**Two-wheel suction-side pool cleaner**

**Who and why**
- Owners of pools up to 5 by 10 m want the floor cleaned with no cable or battery.
- We sell to a large pool-builder group that reopens our price every year and charges returns back to us.

**Supply and hose**
- The pool pump is the only power: 24 to 34 kPa of vacuum, about 2 litres a second.
- Hose: standard 38 mm (1.5 inch) cuff on a friction taper, 37.6 mm at its end and 41 mm at its foot. At least 40 mm of grip, with room for a cuff 50 mm across. The hose must not wind up.
- The owner can match the cleaner to weaker or stronger pumps without tools.

**Performance**
- Speed about 8 m a minute, with 1 N m at each wheel to tow the hose.
- Straight runs of 2 to 3 m, then a new heading by itself. Successive turns must differ.
- Hard debris up to 9 mm passes through.
- It doesn't hang up on drain covers.

**Limits**
- At most 330 mm wide, 240 mm long and 260 mm high, for the carton.
- At most 2.7 kg dry. It must sink by itself.
- Handle: 60 N lift. Hose connection: 40 N pull.

**Environment**
- Chlorinated water to 3 m deep, grit, strong sun. Three seasons of daily use.

**Service**
- Wheels and wearing parts are changed with a screwdriver.

**Volume and cost**
- 40,000 a year.
- Factory cost without hose: 30 euros or less.

**Our shop**
- Own moulding hall, toolroom and assembly line. Regular suppliers for machined, pressed, cast, extruded, rubber and wire parts, bearings, hardware and printed prototypes.

**Design reasoning**

**What the stream must deliver**

At 8 m a minute a 205 mm wheel turns at 8 / (π × 0.205) = 12.4 rpm. I take 12.5. The carton allows 240 mm of length, so a 205 mm wheel leaves room for a raised pad on the tread. Two wheels at 1 N m and 12.5 rpm need only 2.6 W, but at a speed far below that of anything spun by water. The problem is gearing and debris, not power.

The other load cases are 60 N on the handle, 40 N on the hose, and a stall with full suction. Depth adds no load, because everything floods.

**One rotor for both wheels**

A turbine for each wheel would make steering simple. But it needs a second hub, bush and set of six vanes, and any difference in flow bends the straight runs. The cost aim settles it: one turbine, in the middle, drives both wheels.

A rigid paddle wheel would need a 9 mm gap to pass the debris. Over a 50 mm chamber that leaks through 450 mm², as much as the whole inlet nozzle. So six curved vanes swing in sockets. The chamber is 80 mm across and set 2.5 mm off the rotor's axis, so the vanes open on the flow side and fold on the return. Folded, they leave 12.7 to 15.3 mm along the flow path and 10.3 mm at the tightest point behind.

I estimate 90 cm³ a turn and 6 kPa across the vanes: 6,000 × 0.00009 / 2π = 0.086 N m, or about 0.06 N m after friction.

**From 660 to 12.5 rpm**

A 13-tooth pinion drives two 37-tooth idlers and a 44-tooth gear, all of module 0.8. Drive shafts behind the grille then carry 10-tooth pinions into 156-tooth rings inside the wheels. That is 44/13 × 156/10 = 52.8 to 1, with most of the reduction in one mesh that costs no extra piece. The wheels get 0.06 × 52.8 = 3.2 N m before losses, against the 2 N m needed.

In a stall, at about 0.15 N m, one wheel could take 7.9 N m. The tooth load is then 7.9 / 0.078 = 101 N. That bends the right shaft's pinion root to about 21 MPa, which suits glass-filled PBT: its strength of about 130 MPa leaves a factor of six for the sharp tooth roots.

**A new heading without a driver**

Freeing one wheel would turn the cleaner, but slowly. The planned turns add up to about 1,400 degrees per cam turn, and pivoting alone would leave runs of only 1.9 m. Reversing the left wheel turns it more than twice as fast.

The left wheel therefore needs a second ring, of 126 outward teeth, and the right wheel is the same part. The left shaft swings 1.9 degrees in a loose spline at its inner end, which moves its pinion 5 mm from one ring to the other. The rings stand 13.15 mm apart and the pinion is 12.6 mm across, so it can't touch both.

A cam holds the pinion forward. Six equal stages of 43/13 slow it by 1,310 to 1, to half a turn a minute, and all six use the same moulded gear. Five unequal recesses give runs of 2.5 m and turns of about 225 to 415 degrees.

Two springs push the slide back. Each has a rate of 70,000 × 1⁴ / (8 × 7.5³ × 13) = 1.6 N/mm, and is 36 mm long when free, so at 17.5 mm of compression the pair gives 56 N on the cam. In a recess 42 N remains, or 35 N at the pinion. At 1 N m the reverse mesh pushes back with 1 / 0.063 × (tan 20° − 7.5 / 67.6) = 4 N, as the shaft lies 7.5 mm below the axle. If the left wheel stalls in reverse, it pushes the pinion out with 101 × (tan 20° − 7.5 / 67.6) = 26 N. Springs 33 mm long would hold only 27 N there, and with a little wear the pinion could skip.

**Wheels without a through axle**

An axle across the body would pass through the turbine chamber. Each wheel instead turns on a hollow hexagonal stub moulded on the lower body, which also saves a steel part. With 60 N on one wheel when it is set down hard, the bending moment is 60 × 13.5 = 810 N mm, and the stress 810 / 164 = 5 MPa.

Steel bearings would need seals against grit and chlorine. Open bearings with acetal races run in the water. The tyres are TPU, with fins for grip and one 6 mm hump that rocks the wheel off a ridge.

**Keeping suction under the body**

One stiff skirt lifted 5 mm by a ridge would open 5 × 214 = 1,070 mm², over twice the nozzle. Eight separate flaps in two rows limit the leak to the flap that is lifted. Each hangs on a hinged bracket, and rollers lead the front row over steps. The side plates run 5 mm above the floor and double as skids, so the body can't wind round its axle.

**A body that floods, sinks and drains**

All the plastics are denser than water, so only trapped air could float the cleaner. A narrow chimney behind each wheel lets it out, and no ballast is needed. Floor openings drain the tub.

The upper body and handle are ASA for the sun. The lower body is ABS. At 34 kPa the chamber's flat end walls, 2.5 mm thick, would bend to about 0.75 × 0.034 × 40² / 2.5² = 6.5 MPa if each were a whole disc. But they are split at mid-height and notched for the rotor, so the higher stress at those free edges must be worked out before release.

**Hose and handle**

The acetal hose cone turns on two acetal washers. A lip of the handle overlaps its flange by 2.8 mm all round, so the handle also holds the hose. With the nose bearing on the shell, a 60 N lift at the grip loads the two rear screws with 60 × 156.5 / 116 = 81 N together. They pass through the shell into the lower body.

**What is moulded and what is bought**

At 40,000 a year nearly every piece is injection moulded. That asks for draft, even walls near 2.5 mm and short undrafted lands where bearings sit. The lower body pays for two side slides in its tool, because they form the stubs and bores in one piece. Gears, skirts and cam are acetal, which runs wet without grease.

The turbine and reduction shafts are cut from quarter-inch ground 316 bar. Dowel pins, bearings, screws, the insert and the rotor bush are bought. The springs are coiled from 316 wire. There are no cables; the hose is the only line.

**Assembly and service**

The rotor, idlers and gears are lowered into the open tub, and their shafts slide in from the sides. A snap-in retainer holds the turbine shaft and the idlers' pins. The steering slide follows from the left. Then come the shell and its screw, the washers, cone and handle, the skirts, the throat and the wheels.

Three cross-head screws open the body. A blade prises out a wheel's clip, and a finger pulls out the throat.

**Check against the brief**

- Size: met, against 330 by 240 by 260 mm. 293 mm wide; 217 mm long with the humps at opposite ends; 228 mm high, or 234 mm riding on the humps.
- Mass: met by estimate, at 2.2 kg of the 2.7 kg allowed; to be weighed. It sinks once the air is out.
- Speed: 8.05 m a minute by gearing. Flow and slip are to be tested.
- Wheel torque: to be tested. Forward, the gears may lose 37 percent. In reverse they may lose only 29 percent, which four wet meshes could use up. If they do, the chamber and vanes must be made wider.
- Runs and turns: met by gearing at 2.5 m, where 2 to 3 m is asked, with five unequal turns. Slip and coverage of a 5 by 10 m pool are to be tested.
- Debris: met through the turbine, with 10.3 mm at the tightest place for 9 mm pieces. How well hard pieces get in under the flaps is to be tested.
- Hose: met, with 45 mm of grip and a 56 mm well. The swivel has no end stop; whether it turns easily enough under suction to keep the hose from winding up is to be tested.
- Handle at 60 N and hose at 40 N: to be tested.
- Pump matching: missed so far. The throat changes by hand, but only the medium one is designed. A narrower one for weak pumps and a wider one for strong pumps, sized by flow tests, must be added before release.
- Drain covers: to be tested. Anything above 5 mm must be climbed on the skids.
- Three seasons, depth and sun: to be tested, above all acetal after strong chlorine doses and the open bearings in grit.
- Service: met for wheels, tyres and throat, with a flat blade. Getting the pressed shafts and pins out with a screwdriver alone is to be tested; if they stick, their ends need a groove for the blade.
- Volume: moulding suits it.
- Cost: not costed. Pieces, tools and assembly must be priced against the 30 euros before release. The single turbine, moulded stubs, like gears and plastic bearings serve it.

One weak spot stays open. There is no slip clutch, so a jammed cam would break teeth. One must be added between the last reduction gear and the cam, set to slip before the teeth give way.

design.py (build123d, millimetres) builds the pieces and their assembly, and ends with product, the parts list, where each made piece names the folder of its shop programs. Its other words: bodies: what moves as one, the first standing still; joins: how the copies of a body hold; joints: a tree, each at 0 in the pose drawn; stops: copies that meet at the end of a range; couples: gears, screws, belts and cables; followers: pushed along until they touch; rolls: how it runs on the floor; springs: their two ends; order: each copy with the way it comes from, and how far; show: about six seconds of the product at work; along: threaded on before the wire is fixed; wobbles: wheels off centre; yearly: how many are made in a year; spec: the ratings, loads, sizes and flows of such a product; drives: what moves each axis. Part 1 of 3:

FILE: design.py
"""Two-wheel suction-side pool cleaner: a vane turbine drives both wheels, and a slow cam reverses the left one to steer."""

import functools
import math

from build123d import *


# x runs along the axle toward the left wheel, the grille faces -y. Body heights count from the split between the two body halves.
UP, DOWN, LEFT, RIGHT, AHEAD, BACK = (0, 0, 1), (0, 0, -1), (1, 0, 0), (-1, 0, 0), (0, -1, 0), (0, 1, 0)
DRAFT = 0.6
LEAN = math.tan(math.radians(DRAFT))
LAND = 6.5  # the length of a seat that is moulded without draft
LEAD_IN, PRESS_FIT, SEAT_DRAFT = 0.6, 0.08, 1
WALL = 2.5
SPLIT = 95
HALF_WIDTH = 111

# Tyre
TYRE_R, BAND_R, RIM_R = 102.5, 90.5, 82.5
TYRE_X, TYRE_W, TYRE_STRETCH = 113.5, 29, 1.2
FINS, FIN_ROOT, FIN_TIP, FIN_SETBACK = 80, 3.6, 2.0, 1.5
HUMP_H, HUMP_W, HUMP_FINS, HUMP_ANGLE = 6, 18, 3, 135
LUGS, LUG_W, LUG_H, LUG_L, LUG_LIP = 40, 3, 2.5, 16, 1.2
AXLE_Z = TYRE_R - SPLIT

# Gears: 20 degrees, module 0.8 from the turbine to the drive gear and module 1 elsewhere
PRESSURE = math.radians(20)
BACKLASH = 0.08
FINE = 0.8
TURBINE_T, TURBINE_SHIFT, TURBINE_TIP_R, IDLER_T, DRIVE_T, DRIVE_SHIFT = 13, 0.55, 6.35, 37, 44, -0.3
PINION_T, PINION_SHIFT, PINION_R, PINION_ROOT_R, PINION_BEVEL = 10, 0.5, 6.3, 4.05, 1.2
FORWARD_T, FORWARD_TIP_R, FORWARD_ROOT_R, FORWARD_WIDER = 156, 77, 79.4, 0.3
REVERSE_T, REVERSE_SHIFT, REVERSE_TIP_R, REVERSE_ROOT_R = 126, -0.3, 63.85, 61.2
SMALL_T, LARGE_T, STACK_SHIFT = 13, 43, 0.3
FORWARD_R, REVERSE_R = (FORWARD_T - PINION_T) / 2, (REVERSE_T + PINION_T) / 2
DRIVE_Y = -math.sqrt(FORWARD_R**2 - AXLE_Z**2)
FRONT_IDLER_Y = DRIVE_Y + FINE * ((DRIVE_T + IDLER_T) / 2 + DRIVE_SHIFT)
IDLER_Y = (FRONT_IDLER_Y + FINE * IDLER_T, FRONT_IDLER_Y)
TURBINE_Y = IDLER_Y[0] + FINE * ((IDLER_T + TURBINE_T) / 2 + TURBINE_SHIFT) - BACKLASH
STACK_Y = TURBINE_Y - (SMALL_T + LARGE_T) / 2
SHAFT_D, RUNNING_D, SEAT_D, TIGHT_D = 6.35, 6.55, 6.45, 6.3  # quarter-inch ground bar, and its bores
PIN_D, PIN_RUNNING_D, PIN_TIGHT_D, PIN_CHAMFER = 4, 4.15, 3.95, 0.4  # ISO 2338 dowel pins, and their bores
IDLER_PIN_L, IDLER_SEAT_L, IDLER_HUB_R = 50, 13, 4.6
GEAR_X, GEAR_W, GEAR_WEB = -40.6, 12.4, 2.4
STACK_X, STACK_PITCH, STACK_L, STACK_HUB, STACK_FACE = 30.6, 16, 15.8, 0.6, 7.2
DRIVE_HUB_D, DRIVE_HUB_L, BALL_L = 18, 17.5, 11.8
GATE_SINK, GATE_GROOVE_W = 0.6, 2.4

# Turbine
CHAMBER_R, CHAMBER_HALF, CHAMBER_OFFSET = 40, 25, 2.5
CHAMBER_Y = TURBINE_Y - CHAMBER_OFFSET
CHAMBER_OUT = CHAMBER_HALF + WALL
HUB_HALF, HUB_BORE, SPOKE_W, SPOKE_ROOT_R = 23.5, 6.5, 3.2, 4
HUB_JOURNAL_X, HUB_END = -CHAMBER_OUT, STACK_X + STACK_PITCH / 2 - 0.2
BUSH_D, BUSH_BORE, BUSH_L = 7.94, 6.42, 6.35  # inch sleeve bearing 1/4 x 5/16 x 1/4, as pressed in
HUB_COLLARS_R, HUB_COLLAR_GAP = (6.6, 8), 0.3  # plain collars that close the holes in the chamber's right and left wall
VANES, SOCKET_AT, SOCKET_D, SOCKET_WALL, SOCKET_MOUTH = 6, 16, 6.4, 1.8, (-27, 80.5)
VANE_HALF, VANE_CHORD, VANE_SWEEP, VANE_T, VANE_ROOT, VANE_TIP_D = 23.8, 26, 110, 2, (6.2, 5.9), 4
VANE_OPEN, VANE_FOLDED, VANE_NUDGED = -14, 56, 28  # a vane that folds right in, 14 clear of the wall, nudges the one ahead of it
INLET_HALF_X, INLET_HALF_Y, INLET_Z = 22.5, 15.5, -56
THROAT_HALF, THROAT_BACK, THROAT_TOP, THROAT_TABS, THROAT_TAB_Z = 14, 7, -36, (12, 9), -48.8  # the medium throat
CATCH_W, CATCH_Z, CATCH_BARB, CATCH_BACK = 9, -52.5, 0.45, 30

# Steering
CAM_X, CAM_W, CAM_R, CAM_HUB_D = 91, 7.5, 37.5, 19.5
CAM_DEPTH, CAM_EDGE = 4.2, 0.8
CAM_START, CAM_FALL, CAM_RISE, CAM_DWELLS = 33, 7, 13, (0.5, 2.5, 1, 9, 1.5)  # degrees: runs of 2.5 m, turns of 220 to 420 degrees
FOLLOWER_D, FOLLOWER_L, FOLLOWER_PIN_L, FORK_W = 12, 10.4, 22, 18  # the pin is shut in between the pocket's end and the shell
FOLLOWER_X, FOLLOWER_Y = CAM_X + CAM_W / 2, TURBINE_Y - CAM_R - FOLLOWER_D / 2
SLIDE_X, SLIDE_W, SLIDE_R, SLIDE_PLATE_Y, SLIDE_PLATE_T, SLIDE_HALF_H = 85.4, 22, 16.7, -37.5, 3, 25.8
SPRING_D, SPRING_WIRE, SPRING_FITTED, SPRING_FREE, SPRING_COILS, SPRING_Z = 8.5, 1, 18.5, 36, 13, 21.5  # 56 N together on the cam, 42 N in a recess
PEG_W, PEG_T, PEG_L, PEG_HEAD_W, PEG_HEAD_L = 5.6, 2.6, 23.3, 7.2, 3
PEG_SLOT_L, PEG_SLOT_MOUTH, PEG_SLOT_ROOT = 13, 2.1, 1.4
BALL_X = GEAR_X + GEAR_W - 1.5

# Drive shafts and their bearings
BEARING_D, BEARING_BORE, BEARING_W, BEARING_RACE = 28.575, 12.7, 15.875, 20.5  # double-row R8: 1/2 x 1 1/8 x 5/8 inch
RIGHT_BEARINGS_X, LEFT_BEARING_X = (-106, -78.4), SLIDE_X + SLIDE_W - WALL - BEARING_W
PINION_X, PINION_END, COLLAR_D, CORE_D = 111.5, 128, 14, 4.2
LATTICE_X, LATTICE_CELLS, LATTICE_RIB = (-12, 82), 6, 1.6

# Wheel, hubcap and clip; heights count outward from the wheel's inner face
WHEEL_X, WHEEL_W, DISH = 113, 27, 3
BOSS_D, KEYS, KEY_W, KEY_H = 36, 3, 7, 3
WHEEL_BEARING_D, WHEEL_BEARING_W, WHEEL_RACE, WHEEL_LIP = 30, 24, 23, 1.5
WHEEL_BEARING_AF = 12
STUB_AF, STUB_L, STUB_BORE, STUB_SHOULDER_R = WHEEL_BEARING_AF - 0.05, 27, 6.6, 7.7
THRUST_STUDS, THRUST_STUD_D, THRUST_STUD_AT, THRUST_GAP = 3, 4, 15.5, 0.5
CAP_ARMS, CAP_ANGLE, CAP_R, CAP_TIP_HALF, CAP_CROTCH = 4, 70, 81, 21.8, 41
CAP_TOP, CAP_DROP, CAP_WALL, CAP_FLANK, CAP_EDGE_R = 33, 3.5, 2, 18, 1.5
CAP_RING_R, CAP_HOLE_D, PRY_W, PRY_R = 30, 22, 7, 25
CLIP_D, CLIP_T = 31, 2.4
PRONG_L, CLIP_BARB, CLIP_BACK = 10, 0.65, 55

# Lower body
FLOOR_Z, REAR_Y, NOTCH_HALF = -43, 38, 83
HULL = ((-96.7, 10), (-96.2, -13.8, 24), (-56, -30, 30), (-34, FLOOR_Z, 12), (30, FLOOR_Z, 12), (98.5, -13, 10), (99.3, 10))
# The side plates are skids: the toe meets the floor at 8 degrees nose down
SIDE_PLATE = ((-66, -26), (-50, -38, 30), (-44.7, -66, 5), (-73, -68, 5), (-73, -85.6, 13), (-42, -90, 60), (25, -90, 80), (72, -75, 10), (74, -22))
SIDE_PLATE_T, PAD_T = 3.2, 4.3
GRILLE_SLOTS, GRILLE_PITCH, GRILLE_W, GRILLE_Y = 40, 5.4, 3, -59.5
EAR_Y, EAR_D, EAR_HOLE_D = 76, 24, 15
SLEEVE_X, SLEEVE_D = (-69, -41), 12
BEARING_SLEEVE_X, HOUSING_X, HOUSING_Y = -59.7, 81.6, -30.3
STACK_LUG_BACK, BRACKET_X, BRACKET_T = 2.2, STACK_X + 3 * STACK_PITCH + 0.1, 4.2
CRADLES_Y, CRADLE_GAP = (STACK_Y - 8, STACK_Y + 8, TURBINE_Y - 7, TURBINE_Y + 7), 0.8
CHEEK_RIBS, CHEEK_RIB_T = ((-16.3, -7), (-7, 17), (TURBINE_Y, -6.3), (23.8, 6)), 2.2  # each rib: where, and its top
PARTITIONS_Y, RIB = (-57.2, -45), 2
FRONT_SCREW_Y, REAR_SCREW_X, REAR_SCREW_Y, SCREW_BOSS_D = -51, 30.5, 31.5, 8.6
INSERT_D, INSERT_L, INSERT_BOSS_D = 5, 8, 10
RETAINER_X, RETAINER_W, RETAINER_T = -78.2, 12, 3.2
RETAINER_PEG, RETAINER_PEG_W, RETAINER_PEG_L, RETAINER_BARB = (RETAINER_X - RETAINER_W / 2, -30.5), 5, 12, 0.75
RAMP_Z = -80

# Skirts
SKIRTS, SKIRT_PITCH, SKIRT_W, SKIRT_T = 4, 53.5, 53, 2.2
BEAD_D, CHANNEL_D, CHANNEL_Y = 5, 5.4, 21
CHANNEL_Z = FLOOR_Z - CHANNEL_D / 2
LIP_L, HOOKS = 20, ((33, 38, 16), (54, 63, 0), (88, 102, 0))  # each hook: from, to, and how far short of the bead's underside it ends
SNAP_SPAN = 10  # from the first hook to the next lip
LINK_L, LINK_T, LINK_ANGLE, LINK_SWING, FLAP_SWING = 28, 1.8, 21, 38, 46.5
LINK_STOP_AT, LINK_STOP_HALF = 9, 13.5
STOP_Y = CHANNEL_Y + 10
STOP_Z = CHANNEL_Z + (LINK_T / 2 - (STOP_Y - CHANNEL_Y) * math.cos(math.radians(LINK_ANGLE + LINK_SWING))) / math.sin(math.radians(LINK_ANGLE + LINK_SWING))
KNUCKLE_Y = CHANNEL_Y + LINK_L * math.sin(math.radians(LINK_ANGLE))
KNUCKLE_H = SPLIT + CHANNEL_Z - LINK_L * math.cos(math.radians(LINK_ANGLE))
KNUCKLE_W, KNUCKLE_WALL, KNUCKLE_MOUTH, MOUTH_ANGLE = 14, 1.5, 4.4, 7
# Each sole: where it lies on the floor, its radius, the degrees that it rises through, and the angle at which its heel leaves the hinge
FRONT_SOLE, REAR_SOLE = (50.5, 28, 55, 178), (54.5, 19, 90, 186)
CURL_R, CURL_END, WINDOW_RISE = 11, 130, 50
ROLLER_Y, ROLLER_H = 70.1, 17.8  # the rollers stand 1.2 proud of the curls
ROLLER_D, ROLLER_L, ROLLER_RIBS, ROLLER_RIB = 13, 23.8, 5, 3
TRUNNION_D, SEAT_NECK, SEAT_WAY, SEAT_LIFT, SEAT_SLIT = 4, 3.4, 105, 4.6, 1.2

# Upper body
BARREL_R, BARREL_Y, BARREL_Z, BRIM = 98.5, 1.5, 8, 3.5
SIDE_DRAFT, SHUT_OFF, SCOOP_BLEND = 1, 4, 45
# The hollow round the handle: degrees above forward, floor radius, half width of the floor, run of the flanks, slant of the wall
SCOOP = ((11, 106, 25, 1.6, 1.6), (16.5, 98.5, 30, 1.6, 1.6), (22, 91, 35.5, 1.55, 1.5), (27.5, 85.5, 42, 1.45, 1.45), (33, 82.7, 48.5, 1.35, 1.4), (39, 82, 55, 1.35, 1.35),
         (46, 82, 61.5, 1.45, 1.3), (54, 82, 67, 1.55, 1.2), (63, 82, 71, 1.65, 1.15), (73, 82, 73, 1.7, 1.15), (84, 82, 74, 1.7, 1.15), (96, 82, 74, 1.7, 1.15),
         (108, 82, 74, 1.7, 1.15), (120, 82, 73, 1.7, 1.15), (132, 82, 69, 1.7, 1.15), (144, 82, 60, 1.7, 1.2), (156, 82, 45, 1.7, 1.25))
ARCH = ((-32, -1), (-27.5, 68, 30), (47.5, 68, 30), (52, -1))
CHIMNEY_W, CHIMNEY_Z = 4, BARREL_Z + BARREL_R - WALL - 0.4
DRAIN_D, DRAIN_X, DRAIN_Y = 5, 36, -30
WELL, WELL_Z, COLLAR_H = ((20, -58, 8), (48, -28, 14), (54, REAR_Y - 3.4, 4)), 28.5, 3
SEAT_Z = 55.5  # where the handle's bosses stand
TAB_HALF, TAB_T, TAB_BARB, TAB_BACK, TAB_Y, TAB_Z = 15, 1.8, 0.7, 40, -84.7, 28.5

# Swivel: a friction taper for the cuff of 38 mm (1.5 inch) pool hose
CONE_Y, CONE_TOP_Z, CONE_TOP_D, CONE_FOOT_D, CONE_WALL = -22, 113, 37.6, 41, 2.2
NECK_Z, NECK_BORE, WASHER_T, FLANGE_D, FLANGE_T = 58, 41, 1.5, 49, 3.5
FLANGE_Z = NECK_Z + 2 * WASHER_T

# Handle. Each corner: a low point, a high point, and the radius at each
HANDLE_WALL, HANDLE_EDGE_R, SEAM = 2.2, 2.5, 0.15
NOSE_LOW, NOSE_HIGH = (-84.5, 41.5), (-64, 83.5)
HANDLE_OUTSIDE = (((35, *NOSE_LOW), (31, *NOSE_HIGH), 16, 9), ((69, -50, 70), (43, -42, 96), 30, 40), ((78, -7, 82), (63, -2, 114.5), 40, 22),
                  ((63, 91, 90), (50, 70, 132), 18, 13), ((0, 96, 90), (0, 75, 132), 250, 200))
HANDLE_INSIDE = (((24, -55, 76), (27, -58.5, 86), 5, 5), ((51, 0, 95), (57.5, -1.5, 114.5), 14, 17), ((39, 58, 112), (45.5, 64.5, 132), 7, 8), ((0, 62, 112), (0, 69, 132), 200, 200))
HANDLE_TOP = ((-63, 83.5), (-2, 114.5), (68, 132))
HANDLE_HEEL = ((30, 74), (64, 92, 30), (77, 112, 4), (110, 114))
GRIP_UNDERSIDE = ((42, 100), (53, 114, 8), (110, 114))
GATE_FLAT_Y = 83.2  # a small flat on the grip's rim, where the gate is trimmed
DECK = ((-70, 73), (10, 100.5, 30), (90, 118))
WELL_D, LEDGE_HALF, LEDGE_Y, LEDGE_Z = 57, 38.5, 16, 70
VENT_L, VENT_W, VENT_Y = 6, 1.6, 11.2
BADGE_W, BADGE_R, BADGE_T, BADGE_UP, BADGE_PAD = 23, 1, 0.5, 20, 0.6


def meshing(phase, teeth, toward, other):
    """The turn of a gear that lies in the direction toward from one that is turned by phase."""
    return toward + 180 + 180 / other - (phase - toward) * teeth / other


def nearest(phase, teeth, wanted):
    return phase + round((wanted - phase) * teeth / 360) * 360 / teeth


# How each gear stands, in degrees from +y toward +z, worked back from the right hubcap
SWING = math.degrees(CAM_DEPTH / (FOLLOWER_X - BALL_X))
FORWARD_AT = math.degrees(math.atan2(-AXLE_Z, DRIVE_Y))
REVERSE_AT = math.degrees(math.atan2(-AXLE_Z, DRIVE_Y + FORWARD_R - REVERSE_R))
DRIVE_PHASE = (FORWARD_AT + (180 - CAP_ANGLE - FORWARD_AT) * FORWARD_T / PINION_T) % (360 / PINION_T)
LEFT_WHEEL_PHASE = nearest(180 - CAP_ANGLE, FORWARD_T, -25 - HUMP_ANGLE)
REVERSE_PHASE = (meshing(DRIVE_PHASE, PINION_T, REVERSE_AT + 180, REVERSE_T) - LEFT_WHEEL_PHASE) % (360 / REVERSE_T)
IDLER_PHASE = [meshing(DRIVE_PHASE, DRIVE_T, 0, IDLER_T)]
IDLER_PHASE.insert(0, meshing(IDLER_PHASE[0], IDLER_T, 0, IDLER_T))
TURBINE_PHASE = meshing(IDLER_PHASE[0], IDLER_T, 0, TURBINE_T) % (360 / TURBINE_T)
STACK_PHASE = [meshing(TURBINE_PHASE, SMALL_T, 180, LARGE_T)]
for stage in range(1, 6):
    STACK_PHASE.append(meshing(STACK_PHASE[-1], SMALL_T, 0 if stage % 2 else 180, LARGE_T))
CAM_PHASE = nearest(STACK_PHASE[-1], SMALL_T, 180)


def corners(points):
    """A closed wire through points (Vector, radius); each corner with a radius is rounded."""
    ends = []
    for (before, _), (at, radius), (after, _) in zip(points[-1:] + points[:-1], points, points[1:] + points[:1]):
        a, b = (before - at).normalized(), (after - at).normalized()
        half = math.radians(a.get_angle(b)) / 2
        reach = radius / math.tan(half)
        ends.append((at + a * reach, at + (a + b).normalized() * radius * (1 / math.sin(half) - 1), at + b * reach) if radius else (at,))
    edges = []
    for end, following in zip(ends, ends[1:] + ends[:1]):
        if len(end) == 3:
            edges.append(Edge.make_three_point_arc(*end))
        edges.append(Edge.make_line(end[-1], following[0]))
    return Wire(edges)


def face(points):
    """A face on XY from points (u, v) or (u, v, corner radius)."""
    flat = Face(corners([(Vector(*p[:2]), p[2] if len(p) > 2 else 0) for p in points]))
    return flat if flat.normal_at().Z > 0 else -flat


class Outline(BaseSketchObject):
    """A polygon with rounded corners."""

    def __init__(self, *points, mode=Mode.ADD):
        super().__init__(face(points), mode=mode)


def span(u0, u1, v0, v1, radius=0):
    """The corners of a rectangle."""
    return (u0, v0, radius), (u1, v0, radius), (u1, v1, radius), (u0, v1, radius)


def polar(radius, degrees, centre=(0, 0)):
    return centre[0] + radius * math.cos(math.radians(degrees)), centre[1] + radius * math.sin(math.radians(degrees))


def both_sides(half):
    """An outline that is symmetric about u = 0, from its one half."""
    return (*half, *((-p[0], *p[1:]) for p in reversed(half) if p[0]))


def inset(points, by):
    """A counter-clockwise outline moved inward."""
    moved = []
    for before, at, after in zip(points[-1:] + points[:-1], points, points[1:] + points[:1]):
        a, b = (Vector(*at[:2]) - Vector(*before[:2])).normalized(), (Vector(*after[:2]) - Vector(*at[:2])).normalized()
        shift = Vector(-a.Y - b.Y, a.X + b.X) * by / (1 + a.dot(b))
        radius = max(at[2] - math.copysign(1, a.cross(b).Z) * by, 0.8) if len(at) > 2 and at[2] else 0
        moved.append((at[0] + shift.X, at[1] + shift.Y, radius))
    return tuple(moved)


def taper(way, depth, angle=DRAFT, both=False, mode=Mode.ADD):
    """Extrudes the last sketch with draft: it narrows along the way, or widens if the angle is negative."""
    way, solids = Vector(way), []
    for prism in extrude(amount=depth, dir=way, mode=Mode.PRIVATE).solids():
        faces = prism.faces().sort_by(Axis((0, 0, 0), way))
        start = Plane(faces[0].center(), z_dir=way)
        solids.append(prism.draft([f for f in faces if abs(f.normal_at().dot(way)) < 0.5], start, angle))
        if both:
            solids.append(solids[-1].mirror(start))
    add(solids, mode=mode)


def across(x, y=0, z=0):
    """The plane whose normal runs along the axle, with u = y and v = z."""
    return Plane((x, y, z), x_dir=BACK, z_dir=LEFT)


def plate(outline, x0, x1, way, flat=None):
    """An upright plate from x0 to x1 at the split, thinner toward UP or DOWN; the face at x = flat keeps upright."""
    lean = [0 if x == flat else sign * way[2] * LEAN for x, sign in ((x0, 1), (x1, -1))]
    low, high = outline.bounding_box().min.Y - 1, outline.bounding_box().max.Y + 1
    wedge = Plane.XZ.offset(-200) * face([(x + k * z, z) for x, k, z in ((x0, lean[0], low), (x1, lean[1], low), (x1, lean[1], high), (x0, lean[0], high))])
    return Solid.extrude(across(x0 - 2) * outline, (x1 - x0 + 4, 0, 0)) & Solid.extrude(wedge, (0, -400, 0))


def turned(profile, at=Plane.XY):
    """A solid of revolution about the plane's normal, from points (radius, height)."""
    return at * Solid.revolve(Plane.XZ * face(profile), 360, Axis.Z)


def core_pin(d, tip, root, at=Plane.XY, land=LAND, lead=0.4, angle=DRAFT):
    """A cored bore: a plain land at the pin's tip, then draft, and a lead-in at its mouth."""
    way = math.copysign(1, root - tip)
    land = min(land, abs(root - tip) - lead - 0.1)
    wide = d / 2 + (abs(root - tip) - land - lead) * math.tan(math.radians(angle))
    return turned([(0, tip), (d / 2, tip), *([(d / 2, tip + way * land)] if land else []), *([(wide, root - way * lead)] if lead else []), (wide + lead, root), (0, root)], at)


def plain_bore(d, z0, z1, lead=LEAD_IN):
    """A running bore along z, cored by two pins that butt in its middle, with a lead-in at each end."""
    return Part() + [core_pin(d, (z0 + z1) / 2, mouth, lead=lead, angle=SEAT_DRAFT) for mouth in (z0, z1)]


def two_lands(d, tip, second, root):
    """A long cored seat with a second land, which begins at second. The relief between the lands is shallow enough to strip off the pin."""
    r, lean = d / 2, math.tan(math.radians(SEAT_DRAFT))
    deepest, last, mouth = second - 2, second + LAND - 1, root - LEAD_IN
    relief, wide = r + (deepest - tip - LAND + 1) * lean, r + (mouth - last) * lean
    return turned([(0, tip), (r, tip), (r, tip + LAND - 1), (relief, deepest), (r, second), (r, last), (wide, mouth), (wide + LEAD_IN, root), (0, root)])


def tooth_outline(teeth, shift, tip, root, thin, module=1, rounded=0.0):
    """Involute teeth, one of them on +u; thin is taken off their thickness, and the lowest part of each gap is rounded."""
    base, foot = module * teeth / 2 * math.cos(PRESSURE), root + rounded
    involute = lambda a: math.tan(a) - a
    half = lambda r: math.degrees((math.pi / 2 + 2 * shift * math.tan(PRESSURE) - thin / module) / teeth + involute(PRESSURE) - involute(math.acos(min(base / r, 1))))
    middle, edges = (tip + max(foot, base)) / 2, []
    for k in range(teeth):
        at = lambda r, side, step=0: polar(r, (k + step) * 360 / teeth + side * half(r))
        flank = lambda a, b, side: Edge.make_line(at(a, side), at(b, side)) if teeth > 100 else Edge.make_three_point_arc(at(a, side), at(middle, side), at(b, side))
        gap = Edge.make_three_point_arc(at(foot, 1), at(root, 0, 0.5), at(foot, -1, 1)) if rounded else Edge.make_line(at(root, 1), at(root, -1, 1))
        edges += [flank(foot, tip, -1), Edge.make_line(at(tip, -1), at(tip, 1)), flank(tip, foot, 1), gap]
    return Wire(edges)


def teeth_of(teeth, shift, z0, z1, tip=None, root=None, grow=0.0, angle=DRAFT, blunt=0.0, bevel=0.0, module=1, rounded=0.28):
    """A toothed solid along z, full size at z0 and drafted toward z1. grow offsets it all round; blunt lowers the tips further at z1; bevel leads that end into mesh."""
    tip, root = tip or module * (teeth / 2 + shift + 1), root or module * (teeth / 2 + shift - 1.3)
    ring = lambda z, by, less: Pos(0, 0, z) * tooth_outline(teeth, shift, tip + by - less, root + by, BACKLASH - 2.15 * by, module, rounded * module)
    if not (blunt or bevel):
        prism = Solid.extrude(Face(ring(z0, grow, 0)), (0, 0, z1 - z0))
        return prism.draft(prism.faces().sort_by(Axis.Z)[1:-1], Plane((0, 0, z0), z_dir=(0, 0, z1 - z0)), angle) if angle else prism
    last = z1 - math.copysign(bevel, z1 - z0)
    slim = grow - abs(last - z0) * math.tan(math.radians(angle))
    return Solid.make_loft([ring(z0, grow, 0), ring(last, slim, blunt), *([ring(z1, slim - 0.15, blunt + bevel / 2)] if bevel else [])], ruled=True)


def pinion(z0, z1, **shape):
    return teeth_of(PINION_T, PINION_SHIFT, z0, z1, PINION_R, PINION_ROOT_R, rounded=0, **shape)


def spline_mouth(tip, root, mouth, way):
    """The lead-in of a toothed socket that runs from its mouth along way."""
    return turned([(0, mouth), (tip + 0.4, mouth), (root - 0.2, mouth + way * 1.2), (0, mouth + way * 1.2)])


# ---------------------------------------------------------------- upper body and handle


@functools.cache
def scoop(depth):
    """The hollow round the handle, sunk by depth."""
    sections = []
    for angle, floor, half, run, slant in SCOOP:
        low, high = floor - depth * slant, BARREL_R + 12 - depth * slant
        point = lambda x, r: Vector(x, *polar(r, 180 - angle, (BARREL_Y, BARREL_Z)))
        wide, blend = half + run * (high - low), min(SCOOP_BLEND, 4 * (high - low)) + depth
        sections.append(corners([(point(-wide, high), 0), (point(-half, low), blend), (point(half, low), blend), (point(wide, high), 0)]))
    return Solid.make_loft(sections)


@functools.cache
def barrel(depth):
    """The shell's outer form, or what lies depth inside it."""
    r = BARREL_R - depth
    front, rear = (polar(r, a, (BARREL_Y, BARREL_Z)) for a in (180 - SIDE_DRAFT, SIDE_DRAFT))
    flare = front[1] * math.tan(math.radians(SIDE_DRAFT))
    with BuildPart() as form:
        with BuildSketch():
            Outline(*span(depth - HALF_WIDTH, HALF_WIDTH - depth, -120, 120))
        taper(UP, 120, SIDE_DRAFT)
        with BuildSketch(Plane.YZ):
            with BuildLine():
                ThreePointArc(front, (BARREL_Y, BARREL_Z + r), rear)
                Polyline(rear, (rear[0] + flare, 0), (front[0] - flare, 0), front)
            make_face()
        extrude(amount=120, both=True, mode=Mode.INTERSECT)
        if not depth:
            fillet([e for e in form.edges() if e.geom_type != GeomType.LINE and e.length > BARREL_R], 1.5)
        add(scoop(depth), mode=Mode.SUBTRACT)
    return form.part


def collar():
    """The rim of the well, which stands up inside the handle."""
    with BuildPart() as rim:
        with BuildSketch(Plane.XY.offset(WELL_Z + 20)):
            Outline(*inset(both_sides(WELL), -WALL - 0.8))
            Outline(*span(-70, 70, REAR_Y - 14, 60), mode=Mode.SUBTRACT)
        taper(UP, 48)
        with BuildSketch(across(0, BARREL_Y, BARREL_Z)):
            Circle(SCOOP[-1][1] + COLLAR_H)
        extrude(amount=70, both=True, mode=Mode.INTERSECT)
    return rim.part


def shell_form(depth):
    """The barrel less its rear notch and the well that the turbine's roof stands in."""
    with BuildPart() as form:
        add(barrel(depth))
        if not depth:
            add(collar())
        with BuildSketch():
            Outline(*inset(span(-NOTCH_HALF, NOTCH_HALF, REAR_Y, 140, 6), -depth))
        taper(UP, 120, -DRAFT, mode=Mode.SUBTRACT)
        with BuildSketch(Plane.XY.offset(WELL_Z - depth)):
            Outline(*inset(both_sides(WELL), -depth))
        taper(UP, 90, -DRAFT, mode=Mode.SUBTRACT)
    return form.part


def roof(depth):
    """The upper half of the turbine chamber: its outside at depth 0, its room at depth WALL."""
    r, centre, top = CHAMBER_R + WALL - depth, (CHAMBER_Y, 0), WELL_Z - depth
    with BuildSketch() as side:
        with Locations(centre):
            Circle(r)
        Outline(*span(-60, 60, -60, 0), mode=Mode.SUBTRACT)
        leave = polar(r, 168, centre)
        Outline(leave, (CHAMBER_Y, leave[1]), (CHAMBER_Y, top), (leave[0] + 0.3, top))
    return plate(side.face(), depth - CHAMBER_OUT, CHAMBER_OUT - depth, UP)


def shell_openings():
    """What the side walls leave free: the arch with the chimney that lets the air out of the shell, the drive shafts and the lower body's ears."""
    with BuildPart() as room:
        with BuildSketch(across(HALF_WIDTH - 6)):
            Outline(*ARCH)
            half, foot = CHIMNEY_W / 2, ARCH[1][1] - 8
            wide = half + (CHIMNEY_Z - foot) * math.tan(math.radians(SHUT_OFF))
            Outline((BARREL_Y - wide, foot), (BARREL_Y + wide, foot), (BARREL_Y + half, CHIMNEY_Z, 1), (BARREL_Y - half, CHIMNEY_Z, 1))
            Outline((DRIVE_Y - 8.6, -1), (DRIVE_Y - 8, 8, 7), (DRIVE_Y + 12.5, 8, 7), (DRIVE_Y + 13.1, -1))
        extrude(amount=14)
        with BuildSketch(across(NOTCH_HALF - 2)):
            with Locations((EAR_Y, 0)):
                Circle(EAR_D / 2 + 0.2)
        extrude(amount=HALF_WIDTH - NOTCH_HALF + 10)
        with BuildSketch(Plane.XY.offset(-1)):
            Outline(*span(NOTCH_HALF - 1.2, HALF_WIDTH + 6.5, -120, 120))
        taper(UP, CHIMNEY_Z + 5, SHUT_OFF, mode=Mode.INTERSECT)
        mirror(about=Plane.YZ)
    return room.part


def outlet():
    """The neck's bore, and its way down into the chamber."""
    with BuildPart() as way:
        with BuildSketch(Plane.XY.offset(NECK_Z + 1)):
            with Locations((0, CONE_Y)):
                Circle(NECK_BORE / 2)
        taper(DOWN, NECK_Z - WELL_Z + WALL + 2)
        with BuildSketch(Plane.XY.offset(WELL_Z)):
            Outline(*span(-30, 30, -60, CHAMBER_Y - CHAMBER_R + 1.5))
        extrude(amount=-10, mode=Mode.SUBTRACT)
    return way.part


def tab_slot():
    with BuildPart() as slot:
        with BuildSketch(Plane.XY.offset(TAB_Z - 2)):
            Outline(*span(-TAB_HALF - 0.5, TAB_HALF + 0.5, TAB_Y - 0.1, TAB_Y + TAB_T + TAB_BARB + 0.2))
        taper(UP, NOSE_LOW[1] - TAB_Z + 10, -DRAFT)
    return slot.part


REAR_SCREWS = ((-REAR_SCREW_X, REAR_SCREW_Y), (REAR_SCREW_X, REAR_SCREW_Y))


def make_upper_body():
    with BuildPart() as body:
        add(shell_form(0))
        add(shell_form(WALL), mode=Mode.SUBTRACT)
        # brim over the grille
        with BuildSketch(Plane.YZ):
            front = BARREL_Y - BARREL_R
            Outline((front - BRIM, 0), (front + 1, 0), (front + 1, WALL + 2), (front - BRIM + 0.1, WALL - 0.3, 1))
        extrude(amount=HALF_WIDTH - 0.3, both=True)
        # turbine roof, with the wall ahead of it and the outlet neck
        add(roof(0))
        with BuildSketch():
            Outline(*span(-CHAMBER_OUT, CHAMBER_OUT, CHAMBER_Y - CHAMBER_R - WALL, REAR_Y - 1))
        taper(UP, WELL_Z - 1, -DRAFT)
        with BuildSketch(Plane.XY.offset(NECK_Z)):
            with Locations((0, CONE_Y)):
                Circle(NECK_BORE / 2 + WALL)
        taper(DOWN, NECK_Z - WELL_Z + 1, -DRAFT)
        # screw bosses
        with BuildSketch(Plane.XY.offset(WELL_Z - 1)):
            with Locations(*REAR_SCREWS):
                Circle(SCREW_BOSS_D / 2 + 0.3)
        taper(UP, SEAT_Z - WELL_Z + 1)
        with BuildSketch(Plane.XY.offset(WELL_Z - 1)):
            with Locations(*REAR_SCREWS, (0, FRONT_SCREW_Y)):
                Circle(SCREW_BOSS_D / 2 + 0.3)
        taper(DOWN, WELL_Z - 1)
        with BuildSketch(Plane.XY.offset(WELL_Z)):
            with Locations(*REAR_SCREWS, (0, FRONT_SCREW_Y)):
                Circle(2.3)
        taper(UP, WELL_Z + 1, -DRAFT, both=True, mode=Mode.SUBTRACT)
        # drains in the floor of the well
        with BuildSketch(Plane.XY.offset(WELL_Z - WALL / 2)):
            with Locations((DRAIN_X, DRAIN_Y), (-DRAIN_X, DRAIN_Y)):
                Circle(DRAIN_D / 2)
        taper(UP, WALL, -DRAFT, both=True, mode=Mode.SUBTRACT)
        add(roof(WALL), mode=Mode.SUBTRACT)
        add(outlet(), mode=Mode.SUBTRACT)
        add(chamber_notches(0.2), mode=Mode.SUBTRACT)
        add(shell_openings(), mode=Mode.SUBTRACT)
        # seat of the handle: a step in the rear wall, and a slot with a catch bar for its tab
        with BuildSketch(Plane.XY.offset(SEAT_Z)):
            Outline(*span(-LEDGE_HALF - 3, LEDGE_HALF + 3, REAR_Y - 6, REAR_Y + 2))
        taper(UP, 40, -2, mode=Mode.SUBTRACT)
        with BuildSketch(Plane.XY.offset(TAB_Z)):
            Outline(*span(-TAB_HALF - 2, TAB_HALF + 2, TAB_Y - 2.2, TAB_Y))
        taper(UP, NOSE_LOW[1] - TAB_Z - 2, -DRAFT)
        add(tab_slot(), mode=Mode.SUBTRACT)
    return body.part


def facets(rulings, depth):
    """A faceted solid through the corners' lines, moved inward by depth and drawn out past both ends."""
    loops = []
    for end, past in enumerate((-6, 7)):
        points = []
        for ruling in rulings:
            low, high = Vector(ruling[0]), Vector(ruling[1])
            at = (low, high)[end] + (high - low) * (past / (high.Z - low.Z))
            points.append((at.X, at.Y, ruling[2 + end], at.Z))
        points = both_sides(points)
        loops.append(corners([(Vector(x, y, p[3]), r) for (x, y, r), p in zip(inset(points, depth), points)]))
    return Solid.make_loft([Vertex(0, 0, 5), *loops, Vertex(0, 0, 200)], ruled=True)


def beneath(line, depth=0.0):
    """All that lies under a line of the side view."""
    return Solid.extrude(across(-150, 0, -depth) * face([*line, (line[-1][0], -60), (line[0][0], -60)]), (300, 0, 0))


@functools.cache
def handle_form(depth):
    """The handle's outer form, or what lies depth inside it, before its underside is trimmed."""
    crown = Edge.make_three_point_arc(*HANDLE_TOP)
    with BuildPart() as form:
        add(facets(HANDLE_OUTSIDE, depth * 1.15))
        with BuildSketch(across(0, crown.arc_center.X, crown.arc_center.Y)):
            Circle(crown.radius - depth)
        extrude(amount=120, both=True, mode=Mode.INTERSECT)
        if not depth:
            fillet(form.faces().filter_by(GeomType.CYLINDER).sort_by(SortBy.AREA)[-1].edges(), HANDLE_EDGE_R)
    return form.part


def handle_pocket(depth, floor):
    """The pocket round the cone, widened by depth, down to floor under the deck."""
    return facets(HANDLE_INSIDE, -depth * 1.05).cut(beneath(DECK, floor))


def ledge(depth):
    """The step behind the deck where the screws sit, widened by depth."""
    with BuildPart() as step:
        with BuildSketch(Plane.XY.offset(LEDGE_Z - depth)):
            Outline(*span(-LEDGE_HALF - depth, LEDGE_HALF + depth, LEDGE_Y - depth, REAR_Y + (-0.6 if depth else 1)))
        taper(UP, 45, -1)
        if depth:
            add(beneath(DECK, 1), mode=Mode.INTERSECT)
    return step.part


def handle_holes():
    """The well that the cone stands in, with the lip over its flange, the air vent behind it, and the screws' counterbores."""
    foot = FLANGE_Z + FLANGE_T + 0.5
    well = turned([(0, foot - 1), (CONE_FOOT_D / 2 + 1.2, foot - 1), (CONE_FOOT_D / 2 + 1.2, foot + HANDLE_WALL), (WELL_D / 2 - 0.3, foot + HANDLE_WALL), (WELL_D / 2 + 0.2, 108), (0, 108)], Plane((0, CONE_Y, 0)))
    with BuildPart() as vent:
        with BuildSketch(Plane.XY.offset(DECK[1][1] - 4)):
            with Locations((0, VENT_Y)):
                SlotOverall(VENT_L, VENT_W)
        taper(UP, 10, -DRAFT)
    seat = SEAT_Z + WALL
    return [well, vent.part, *(turned([(0, SEAT_Z - 1), (2.3, SEAT_Z - 1), (2.3, seat), (4.4, seat), (4.6, LEDGE_Z + 1), (0, LEDGE_Z + 1)], Plane((x, y, 0))) for x, y in REAR_SCREWS)]


def nose(out=0.0):
    """The plane of the handle's nose, with v up its slope."""
    slope = Vector(0, NOSE_HIGH[0] - NOSE_LOW[0], NOSE_HIGH[1] - NOSE_LOW[1])
    return Plane((0, *NOSE_LOW), x_dir=LEFT, z_dir=Vector(LEFT).cross(slope)).offset(out)


TAB_CREST_Z = TAB_Z - (TAB_BARB + 0.1) / math.tan(math.radians(TAB_BACK)) - 0.2


def make_handle():
    wall = HANDLE_WALL
    with BuildPart() as inside:
        add(handle_pocket(wall, wall))
        add(beneath(GRIP_UNDERSIDE), mode=Mode.SUBTRACT)
        add(ledge(wall))
        with BuildSketch(Plane.XY.offset(FLANGE_Z + FLANGE_T + 0.5)):
            with Locations((0, CONE_Y)):
                Circle(WELL_D / 2 + wall - 0.3)
        taper(UP, 34, -DRAFT)
        add(handle_form(wall / 2), mode=Mode.INTERSECT)
    with BuildPart() as handle:
        add(handle_form(0))
        add(handle_form(wall), mode=Mode.SUBTRACT)
        add(barrel(0).moved(Location((0, 0, SEAM))), mode=Mode.SUBTRACT)
        add(beneath(HANDLE_HEEL), mode=Mode.SUBTRACT)
        split(bisect_by=Plane.XZ.offset(-GATE_FLAT_Y), keep=Keep.TOP)
        add(inside.part)
        # screw bosses, and the lip that closes the shell's well
        with BuildSketch(Plane.XY.offset(SEAT_Z)):
            with Locations(*REAR_SCREWS):
                Circle(6.2)
            Outline(*span(-LEDGE_HALF - 1.5, LEDGE_HALF + 1.5, REAR_Y - 2.8, REAR_Y - 1))
        taper(UP, LEDGE_Z - SEAT_Z - 1, -1)
        add(handle_pocket(0, 0), mode=Mode.SUBTRACT)
        # the window under the grip
        add(handle_pocket(0.05, wall + 1).split(Plane.XZ.offset(-REAR_Y - 0.3), Keep.BOTTOM), mode=Mode.SUBTRACT)
        add(ledge(0), mode=Mode.SUBTRACT)
        add(handle_holes(), mode=Mode.SUBTRACT)
        # front tab, whose sloped barb lets go when the handle is lifted
        with BuildSketch(Plane.YZ):
            y, z, barb = TAB_Y, NOSE_LOW[1], TAB_Y - TAB_BARB - 0.1
            Outline((y + 0.5, z + 0.1), (y + 0.15, z - 0.2), (y, TAB_Z), (barb, TAB_CREST_Z + 0.2), (barb, TAB_CREST_Z - 0.2), (y + 0.5, TAB_CREST_Z - 2.6), (y + TAB_T, TAB_CREST_Z - 2.6), (y + TAB_T + 0.25, z + 2.5))
        extrude(amount=TAB_HALF, both=True)
        # two ribs at its root fill the slot, so that the handle can't shift back off the catch
        for side in (1, -1):
            with BuildSketch(Plane.YZ.offset(side * (TAB_HALF - 1))):
                back = y + TAB_T + TAB_BARB + 0.25
                Outline((y + 1.5, z + 2), (y + 1.5, z - 4), (back - 0.05, z - 2), (back, z + 2))
            extrude(amount=-side * RIB)
        # pad for the badge
        with BuildSketch(nose()):
            with Locations((0, BADGE_UP)):
                Rectangle(BADGE_W + 3.4, BADGE_W + 3.4)
        taper(nose().z_dir, BADGE_PAD, 67)
    return handle.part


def make_badge():
    with BuildPart() as badge:
        with BuildSketch():
            RectangleRounded(BADGE_W, BADGE_W, BADGE_R)
        extrude(amount=BADGE_T)
    return badge.part


def make_swivel_cone():
    spigot, bore = NECK_BORE / 2 - 0.35, CONE_TOP_D / 2 - CONE_WALL
    top, foot = CONE_TOP_Z - FLANGE_Z, -2 * WASHER_T - LAND
    with BuildPart() as cone:
        with BuildSketch(Plane.XZ):
            Outline((bore, top, 0.5), (CONE_TOP_D / 2, top, 0.9), (CONE_FOOT_D / 2, FLANGE_T, 0.6), (FLANGE_D / 2, FLANGE_T, 1.2), (FLANGE_D / 2, 0), (spigot, 0),
                    (spigot - 0.1, foot + 0.5), (spigot - 0.6, foot), (spigot - 1.9, foot), (spigot - 2.1, FLANGE_T))
        revolve(axis=Axis.Z)
    return cone.part


def make_swivel_washer():
    with BuildPart() as washer:
        with BuildSketch():
            Circle(FLANGE_D / 2 - 0.5)
            Circle(NECK_BORE / 2, mode=Mode.SUBTRACT)
        extrude(amount=WASHER_T)
    return washer.part


# ---------------------------------------------------------------- wheels

DISH_R = 24
DISH_LINE = ((0, WHEEL_W - DISH), (DISH_R, WHEEL_W - DISH), (RIM_R, WHEEL_W))
LUG_Z = TYRE_X + TYRE_W / 2 - WHEEL_X


def make_wheel():
    back = lambda r: WHEEL_W - DISH * (RIM_R - r) / (RIM_R - DISH_R) - WALL
    ring_r = REVERSE_ROOT_R - WALL
    with BuildPart() as wheel:
        with BuildSketch(Plane.XZ):
            lip, boss = WHEEL_BEARING_D / 2 - 1.8, BOSS_D / 2
            Outline((lip, 0), (boss - 0.6, 0), (boss - 0.3, back(DISH_R), 1), (DISH_R, back(DISH_R)), (RIM_R - 2, back(RIM_R - 2)), (RIM_R - 2, 0), (RIM_R - LUG_Z * LEAN, 0, 0.5), (RIM_R, LUG_Z),
                    (RIM_R - (WHEEL_W - LUG_Z) * LEAN, WHEEL_W, 1), DISH_LINE[1], (boss, WHEEL_W - DISH), (boss, WHEEL_W), (lip, WHEEL_W))
        revolve(axis=Axis.Z)
        add(two_lands(WHEEL_BEARING_D - PRESS_FIT, WHEEL_LIP, WHEEL_W - KEY_H - LAND + 0.5, WHEEL_W), mode=Mode.SUBTRACT)
        # slots for the hubcap's keys
        with BuildSketch(Plane.XY.offset(WHEEL_W - KEY_H)):
            with PolarLocations(BOSS_D / 2 - 1, KEYS):
                Rectangle(6, KEY_W)
        extrude(amount=KEY_H, mode=Mode.SUBTRACT)
        # lugs that drive the tyre
        with BuildSketch(Plane.XY.offset(LUG_Z)):
            with PolarLocations(RIM_R + LUG_H / 2 - 0.5, LUGS):
                Rectangle(LUG_H + 1, LUG_W)
        taper(UP, LUG_L / 2, both=True)
        # forward ring, teeth inward; they are drawn full at the disc, since draft thins them and water widens the ring
        with BuildSketch(Plane.XY.offset(back(RIM_R) + 0.4)):
            add(Face(Wire.make_circle(RIM_R - 1.2), [tooth_outline(FORWARD_T, PINION_SHIFT, FORWARD_ROOT_R, FORWARD_TIP_R, FORWARD_WIDER)]))
        taper(DOWN, back(RIM_R) + 0.4)
        # reverse ring, teeth outward
        with BuildSketch(Plane.XY.offset(back(ring_r) + 0.8)):
            add(Face(tooth_outline(REVERSE_T, REVERSE_SHIFT, REVERSE_TIP_R, REVERSE_ROOT_R, BACKLASH / 2), [Wire.make_circle(ring_r)]), rotation=REVERSE_PHASE)
        taper(DOWN, back(ring_r) + 0.8)
    return wheel.part


def groove(lip):
    """The room for one lug in the tyre, as moulded: floor and lip move outward with the bore when it is stretched on."""
    mouth, floor, end, out = RIM_R - TYRE_STRETCH - 1, RIM_R - TYRE_STRETCH + LUG_H + 0.1, LUG_L / 2 + 0.1, -TYRE_W / 2 - 1
    with BuildPart() as room:
        with BuildSketch(Plane.XZ):
            Outline((mouth, end), (floor, end), *(((floor, -end), (floor - lip, -end - 0.2)) if lip else ()), (floor - lip, out), (mouth, out))
        extrude(amount=LUG_W / 2, both=True)
    return room.part


def make_tyre():
    half, bore = TYRE_W / 2, RIM_R - TYRE_STRETCH
    with BuildPart() as fin:
        with BuildSketch():
            Outline((BAND_R - 1, -FIN_ROOT / 2), (TYRE_R, -FIN_TIP / 2, 0.8), (TYRE_R, FIN_TIP / 2, 0.8), (BAND_R - 1, FIN_ROOT / 2))
        extrude(amount=half, both=True)
        with BuildSketch(Plane.XZ):
            Outline((BAND_R - 2, 0.1 - half), (BAND_R + 2, 0.1 - half), (TYRE_R + 1, FIN_SETBACK - half), (TYRE_R + 1, half - FIN_SETBACK), (BAND_R + 2, half - 0.1), (BAND_R - 2, half - 0.1))
        extrude(amount=FIN_ROOT, both=True, mode=Mode.INTERSECT)
    with BuildPart() as tyre:
        with BuildSketch(Plane.XZ):
            Outline((bore, 1 - half, 0.8), (RIM_R + 3, -half, 3), (BAND_R, -half), (BAND_R, half), (RIM_R + 3, half, 3), (bore, half - 1, 0.8))
        revolve(axis=Axis.Z)
        # grooves for the wheel's lugs, open toward the body; in every second one a lip keeps the tyre from walking off
        for lip, start in ((LUG_LIP, 0), (0, 360 / LUGS)):
            with PolarLocations(0, LUGS // 2, start):
                add(groove(lip), mode=Mode.SUBTRACT)
        with PolarLocations(0, FINS):
            add(fin.part)
        # the hump that rocks the cleaner off a ridge, and that its speed is counted by
        with BuildSketch(Plane.XY.offset(FIN_SETBACK - half)):
            reach = TYRE_R * math.radians(360 / FINS) * (HUMP_FINS - 1) / 2 + FIN_TIP / 2 + 0.2
            hump = span(TYRE_R - 3, TYRE_R + HUMP_H, -reach, reach)
            with PolarLocations(0, 1, HUMP_ANGLE):
                Outline(hump[0], (*hump[1][:2], 6), (*hump[2][:2], 6), hump[3])
                Outline(*span(TYRE_R - 0.5, TYRE_R + HUMP_H - WALL, WALL - reach, reach - WALL, 1.8), mode=Mode.SUBTRACT)
        extrude(amount=HUMP_W)
    return tyre.part


def star(depth):
    """The hubcap's outer form, or what lies depth inside it."""
    points = []
    for k in range(CAP_ARMS):
        angle, tip = k * 360 / CAP_ARMS, math.degrees(math.asin(CAP_TIP_HALF / CAP_R))
        points += [(*polar(CAP_R, angle - tip), 5.6), (*polar(CAP_R + 1.2, angle), 60), (*polar(CAP_R, angle + tip), 5.6), (*polar(CAP_CROTCH, angle + 180 / CAP_ARMS), 3)]
    with BuildPart() as form:
        with BuildSketch(Plane.XY.offset(WHEEL_W - DISH - 0.5)):
            Outline(*inset(tuple(points), depth))
        taper(UP, CAP_TOP - WHEEL_W + DISH + 1 - depth, CAP_FLANK)
        with BuildSketch(Plane.XZ):
            with BuildLine():
                top, rim = CAP_TOP - depth, CAP_R + 4
                dome = TangentArc((CLIP_D / 2 + 3, top), (rim, top - CAP_DROP), tangent=(1, 0))
                Polyline(dome @ 1, (rim, 0), (0, 0), (0, top), dome @ 0)
            make_face()
        revolve(axis=Axis.Z, mode=Mode.INTERSECT)
        if not depth:
            fillet(form.faces().filter_by(lambda f: f.geom_type != GeomType.PLANE).sort_by(SortBy.AREA)[-1].outer_wire().edges(), CAP_EDGE_R)
    return form.part


def dish(lift):
    """All that lies behind the wheel's outer face, moved out by lift."""
    slope = DISH / (RIM_R - DISH_R)
    return turned([(0, -40), (150, -40), (150, WHEEL_W + (150 - RIM_R) * slope + lift), *((r, z + lift) for r, z in DISH_LINE[1::-1])])


def make_hubcap():
    floor = CAP_TOP - CLIP_T - 0.2
    with BuildPart() as cap:
        add(star(0))
        add(star(CAP_WALL), mode=Mode.SUBTRACT)
        add(dish(0.1), mode=Mode.SUBTRACT)
        # the cup under the clip's head, with a spigot that holds the bearing in
        with BuildSketch(Plane.XZ):
            seat, spigot = WHEEL_LIP + WHEEL_BEARING_W + 0.1, WHEEL_BEARING_D / 2 - 0.1
            Outline((CAP_HOLE_D / 2, floor - CAP_WALL), (spigot - 1.8, floor - CAP_WALL), (spigot - 1.8, seat), (spigot - 0.4, seat), (spigot, seat + 0.4), (spigot, floor - CAP_WALL),
                    (BOSS_D / 2, floor - CAP_WALL), (BOSS_D / 2 + 0.1, CAP_TOP - 1), (CAP_HOLE_D / 2, CAP_TOP - 1))
        revolve(axis=Axis.Z)
        with BuildSketch(Plane.XY.offset(WHEEL_W - KEY_H)):
            with PolarLocations(BOSS_D / 2 - 1.45, KEYS):
                Rectangle(2.3, KEY_W + 0.08)
        extrude(amount=floor - CAP_WALL - WHEEL_W + KEY_H + 0.5)
        with BuildSketch(Plane.XY.offset(floor)):
            Circle(CLIP_D / 2 + 0.5)
        extrude(amount=4, mode=Mode.SUBTRACT)
        # ring groove, and the notch for a blade under the clip
        with BuildSketch(Plane.XY.offset(CAP_TOP - 0.6)):
            Circle(CAP_RING_R + 0.5)
            Circle(CAP_RING_R - 0.5, mode=Mode.SUBTRACT)
        extrude(amount=2, mode=Mode.SUBTRACT)
        with BuildSketch(Plane.XZ):
            Outline((-PRY_R, CAP_TOP - 0.7), (-CLIP_D / 2 - 3, CAP_TOP - 1), (-CLIP_D / 2, floor + 0.2), (-CLIP_D / 2 + 1, CAP_TOP + 1), (-PRY_R, CAP_TOP + 1))
        extrude(amount=PRY_W / 2, both=True, mode=Mode.SUBTRACT)
    return cap.part

def make_wheel_clip():
    stem, catch = STUB_BORE / 2 - 0.15, HALF_WIDTH - PAD_T - WHEEL_X + 0.1
    head, collar = CAP_TOP - CLIP_T, WHEEL_LIP + WHEEL_BEARING_W + 0.15
    crest = catch - CLIP_BARB / math.tan(math.radians(CLIP_BACK))  # the barbs' sloped backs let go at about 50 N
    with BuildPart() as clip:
        with BuildSketch(Plane.XZ):
            Outline((0, catch - 4.5), (stem - 0.7, catch - 4.5), (stem + CLIP_BARB, crest - 0.6), (stem + CLIP_BARB, crest), (stem, catch), (stem, collar), (9, collar + 0.15), (9, collar + 1.7), (stem - 0.9, collar + 2.1),
                    (stem - 0.9, head - 0.1), (CLIP_D / 2, head + 0.2), (CLIP_D / 2, CAP_TOP - 0.4, 0.8), (CLIP_D / 4, CAP_TOP + 0.15, 100), (0, CAP_TOP + 0.3))
        revolve(axis=Axis.Z)
        # the slot between the prongs, a window that cores the stem, and flats that let the barbs close
        with BuildSketch(Plane.XZ):
            Outline((-1.4, catch - 6), (1.4, catch - 6), (1, catch + PRONG_L, 0.9), (-1, catch + PRONG_L, 0.9))
            Outline(*span(-1, 1, catch + PRONG_L + 4, collar - 0.1, 0.9))
        extrude(amount=5, both=True, mode=Mode.SUBTRACT)
        with BuildSketch(Plane.YZ):
            Outline(*span(2.2, 6, catch - 6, catch + 1))
            mirror(about=Plane.YZ)
        extrude(amount=5, both=True, mode=Mode.SUBTRACT)
    return clip.part


def make_wheel_bearing_outer():
    with BuildPart() as ring:
        with BuildSketch(Plane.XZ):
            r, race, w = WHEEL_BEARING_D / 2, WHEEL_RACE / 2 + 0.05, WHEEL_BEARING_W
            Outline((race, 0), (r - 0.5, 0), (r, 0.5), (r, w), (race + 1.4, w), (race + 1.4, w - 4), (race, w - 4))
        revolve(axis=Axis.Z)
    return ring.part


def make_wheel_bearing_inner():
    with BuildPart() as ring:
        with BuildSketch(Plane.XZ):
            race, w = WHEEL_RACE / 2, WHEEL_BEARING_W
            Outline((0, 0), (race, 0), (race, w - 4), (race - 2, w - 4), (race - 2, w), (0, w))
        revolve(axis=Axis.Z)
        with Locations((0, 0, w - 2.1)):
            with PolarLocations(race - 0.5, 16):
                Sphere(1.8)
        with BuildSketch():
            RegularPolygon(WHEEL_BEARING_AF / 2, 6, major_radius=False)
        extrude(amount=w + 1, both=True, mode=Mode.SUBTRACT)
    return ring.part


# ---------------------------------------------------------------- lower body

SLEEVES_Y = (TURBINE_Y, *IDLER_Y)
POCKET_HALF, POCKET_STEP_Y, POCKET_HALF_H = SLIDE_R + 0.4, SLIDE_PLATE_Y - SPRING_FITTED, SLIDE_HALF_H + 0.3
PEG_GROOVE_Y, PEG_GROOVE_HALF = SLIDE_PLATE_Y - PEG_L - PEG_HEAD_L - 0.5, PEG_T / 2 + 0.3
HOUSING_END = HALF_WIDTH - WALL - 0.7
DUCT_Y = CHANNEL_Y - CHANNEL_D / 2


def around(y, radius, z=0):
    """A disc of the side view."""
    return Face(Wire.make_circle(radius, Plane((y, z, 0))))


def mirrored(*solids, about=Plane.YZ):
    return [*solids, *(s.mirror(about) for s in solids)]


@functools.cache
def hull(depth):
    """The tub's outer form, or what lies depth inside it."""
    with BuildPart() as form:
        with BuildSketch():
            Outline(*span(depth - HALF_WIDTH, HALF_WIDTH - depth, -120, 120))
        if depth:
            taper(DOWN, 60)
        else:
            extrude(amount=-60)
        with BuildSketch(Plane.YZ):
            Outline(*inset(HULL, depth))
        extrude(amount=120, both=True, mode=Mode.INTERSECT)
        with BuildSketch():
            Outline(*inset(span(-NOTCH_HALF, NOTCH_HALF, REAR_Y, 140, 6), -depth))
        taper(DOWN, 60, -DRAFT, mode=Mode.SUBTRACT)
    return form.part


def bowl(depth):
    """The lower half of the turbine chamber: its outside at depth 0, its room at depth WALL."""
    return plate(around(CHAMBER_Y, CHAMBER_R + WALL - depth).split(Plane.XZ, Keep.TOP), depth - CHAMBER_OUT, CHAMBER_OUT - depth, DOWN)


def chamber_notches(gap):
    """Where the rotor's pinions leave the chamber; with a gap, also the room for the reduction shaft's lug."""
    rod = lambda y, radius, x: Solid.make_cylinder(radius, 10, across(x, y))
    notches = [rod(TURBINE_Y, r + HUB_COLLAR_GAP, side * CHAMBER_OUT - 5) for side, r in zip((-1, 1), HUB_COLLARS_R)]
    return notches + [rod(STACK_Y, SLEEVE_D / 2 + gap, CHAMBER_OUT - 5)] if gap else notches


def slide_pocket():
    """The side view of the steering slide's room, with a groove for each spring's peg in the step that the spring bears on."""
    low, high = SPRING_Z - PEG_GROOVE_HALF, SPRING_Z + PEG_GROOVE_HALF
    upper = ((DRIVE_Y, POCKET_HALF), (POCKET_STEP_Y, POCKET_HALF), (POCKET_STEP_Y, low), (PEG_GROOVE_Y, low), (PEG_GROOVE_Y, high), (POCKET_STEP_Y, high), (POCKET_STEP_Y, POCKET_HALF_H), (HOUSING_Y + 0.5, POCKET_HALF_H))
    with BuildSketch() as side:
        with Locations((DRIVE_Y, 0)):
            Circle(POCKET_HALF)
        Outline(*upper, *((y, -z) for y, z in reversed(upper)))
    return side.face()


def slide_housing():
    """The side view of the walls round that room."""
    half, high, front = POCKET_HALF + WALL, POCKET_HALF_H + WALL, PEG_GROOVE_Y - WALL
    upper = ((DRIVE_Y, half), (front - 0.2, half), (front, high, 3), (HOUSING_Y - 0.3, high))
    with BuildSketch() as side:
        with Locations((DRIVE_Y, 0)):
            Circle(half)
        Outline(*upper, (HOUSING_Y, 0), (HOUSING_Y - 0.3, -half), (DRIVE_Y, -half))
    return side.face()


def spring_ramps():
    """The lead-in at the pocket's mouth, which closes the springs as the slide is pushed in."""
    start, mouth = FOLLOWER_X + SPRING_D / 2, SLIDE_PLATE_Y - PEG_L - 0.4
    plan = face([(start, POCKET_STEP_Y), (HOUSING_END, mouth), (HALF_WIDTH, mouth - 0.1), (HALF_WIDTH, POCKET_STEP_Y + 1), (start, POCKET_STEP_Y + 1)])
    return mirrored(Solid.extrude(Plane.XY.offset(POCKET_HALF - 0.5) * plan, (0, 0, POCKET_HALF_H - POCKET_HALF + 0.5)), about=Plane.XY)


def gear_cradles():
    """Two ribs under each row of reduction gears, which carry them until their shaft goes in."""
    clear = LARGE_T / 2 - STACK_SHIFT + 1 + CRADLE_GAP
    with BuildPart() as ribs:
        with BuildSketch(Plane.XY.offset(3 - clear)):
            for y in CRADLES_Y:
                Outline(*span(STACK_X + (STACK_PITCH / 2 if y > 0 else 0), BRACKET_X, y - RIB / 2 + 0.2, y + RIB / 2 - 0.2))
        taper(DOWN, 3 - clear - FLOOR_Z - 1, -DRAFT)
        add([Solid.make_cylinder(clear, HALF_WIDTH, across(0, y)) for y in (STACK_Y, TURBINE_Y)], mode=Mode.SUBTRACT)
    return ribs.part


def cheek_ribs():
    """Ribs behind the left cheek, between it and the cam; one of them carries the cam's hub until the shaft goes in."""
    with BuildPart() as ribs:
        for y, top in CHEEK_RIBS:
            with BuildSketch(Plane.XY.offset(top)):
                Outline(*span(CAM_X + CAM_W + 1.4, HALF_WIDTH - 2, y - CHEEK_RIB_T / 2 + 0.2, y + CHEEK_RIB_T / 2 - 0.2))
            taper(DOWN, top - FLOOR_Z - 1, -DRAFT)
    return ribs.part


def stub_axle():
    """The left stub: a shoulder for the bearing's inner ring, a hexagon with a land at its root, and studs behind the wheel's boss."""
    seat, flat = WHEEL_X + WHEEL_LIP - HALF_WIDTH, STUB_AF / 2
    with BuildPart() as stub:
        with BuildSketch():
            Circle(STUB_SHOULDER_R)
        taper(UP, seat)
        with BuildSketch(Plane.XY.offset(seat)):
            RegularPolygon(flat, 6, major_radius=False)
        extrude(amount=LAND)
        with BuildSketch(Plane.XY.offset(seat + LAND)):
            RegularPolygon(flat, 6, major_radius=False)
        taper(UP, STUB_L - seat - LAND)
        add(turned([(flat - 0.9, STUB_L), (flat + 2, STUB_L), (flat + 2, STUB_L - 2.9)]), mode=Mode.SUBTRACT)
        with BuildSketch():
            with PolarLocations(THRUST_STUD_AT, THRUST_STUDS, 30):
                Circle(THRUST_STUD_D / 2)
        taper(UP, WHEEL_X - THRUST_GAP - HALF_WIDTH, 5)
    return [across(HALF_WIDTH, 0, AXLE_Z) * solid for solid in stub.solids()]
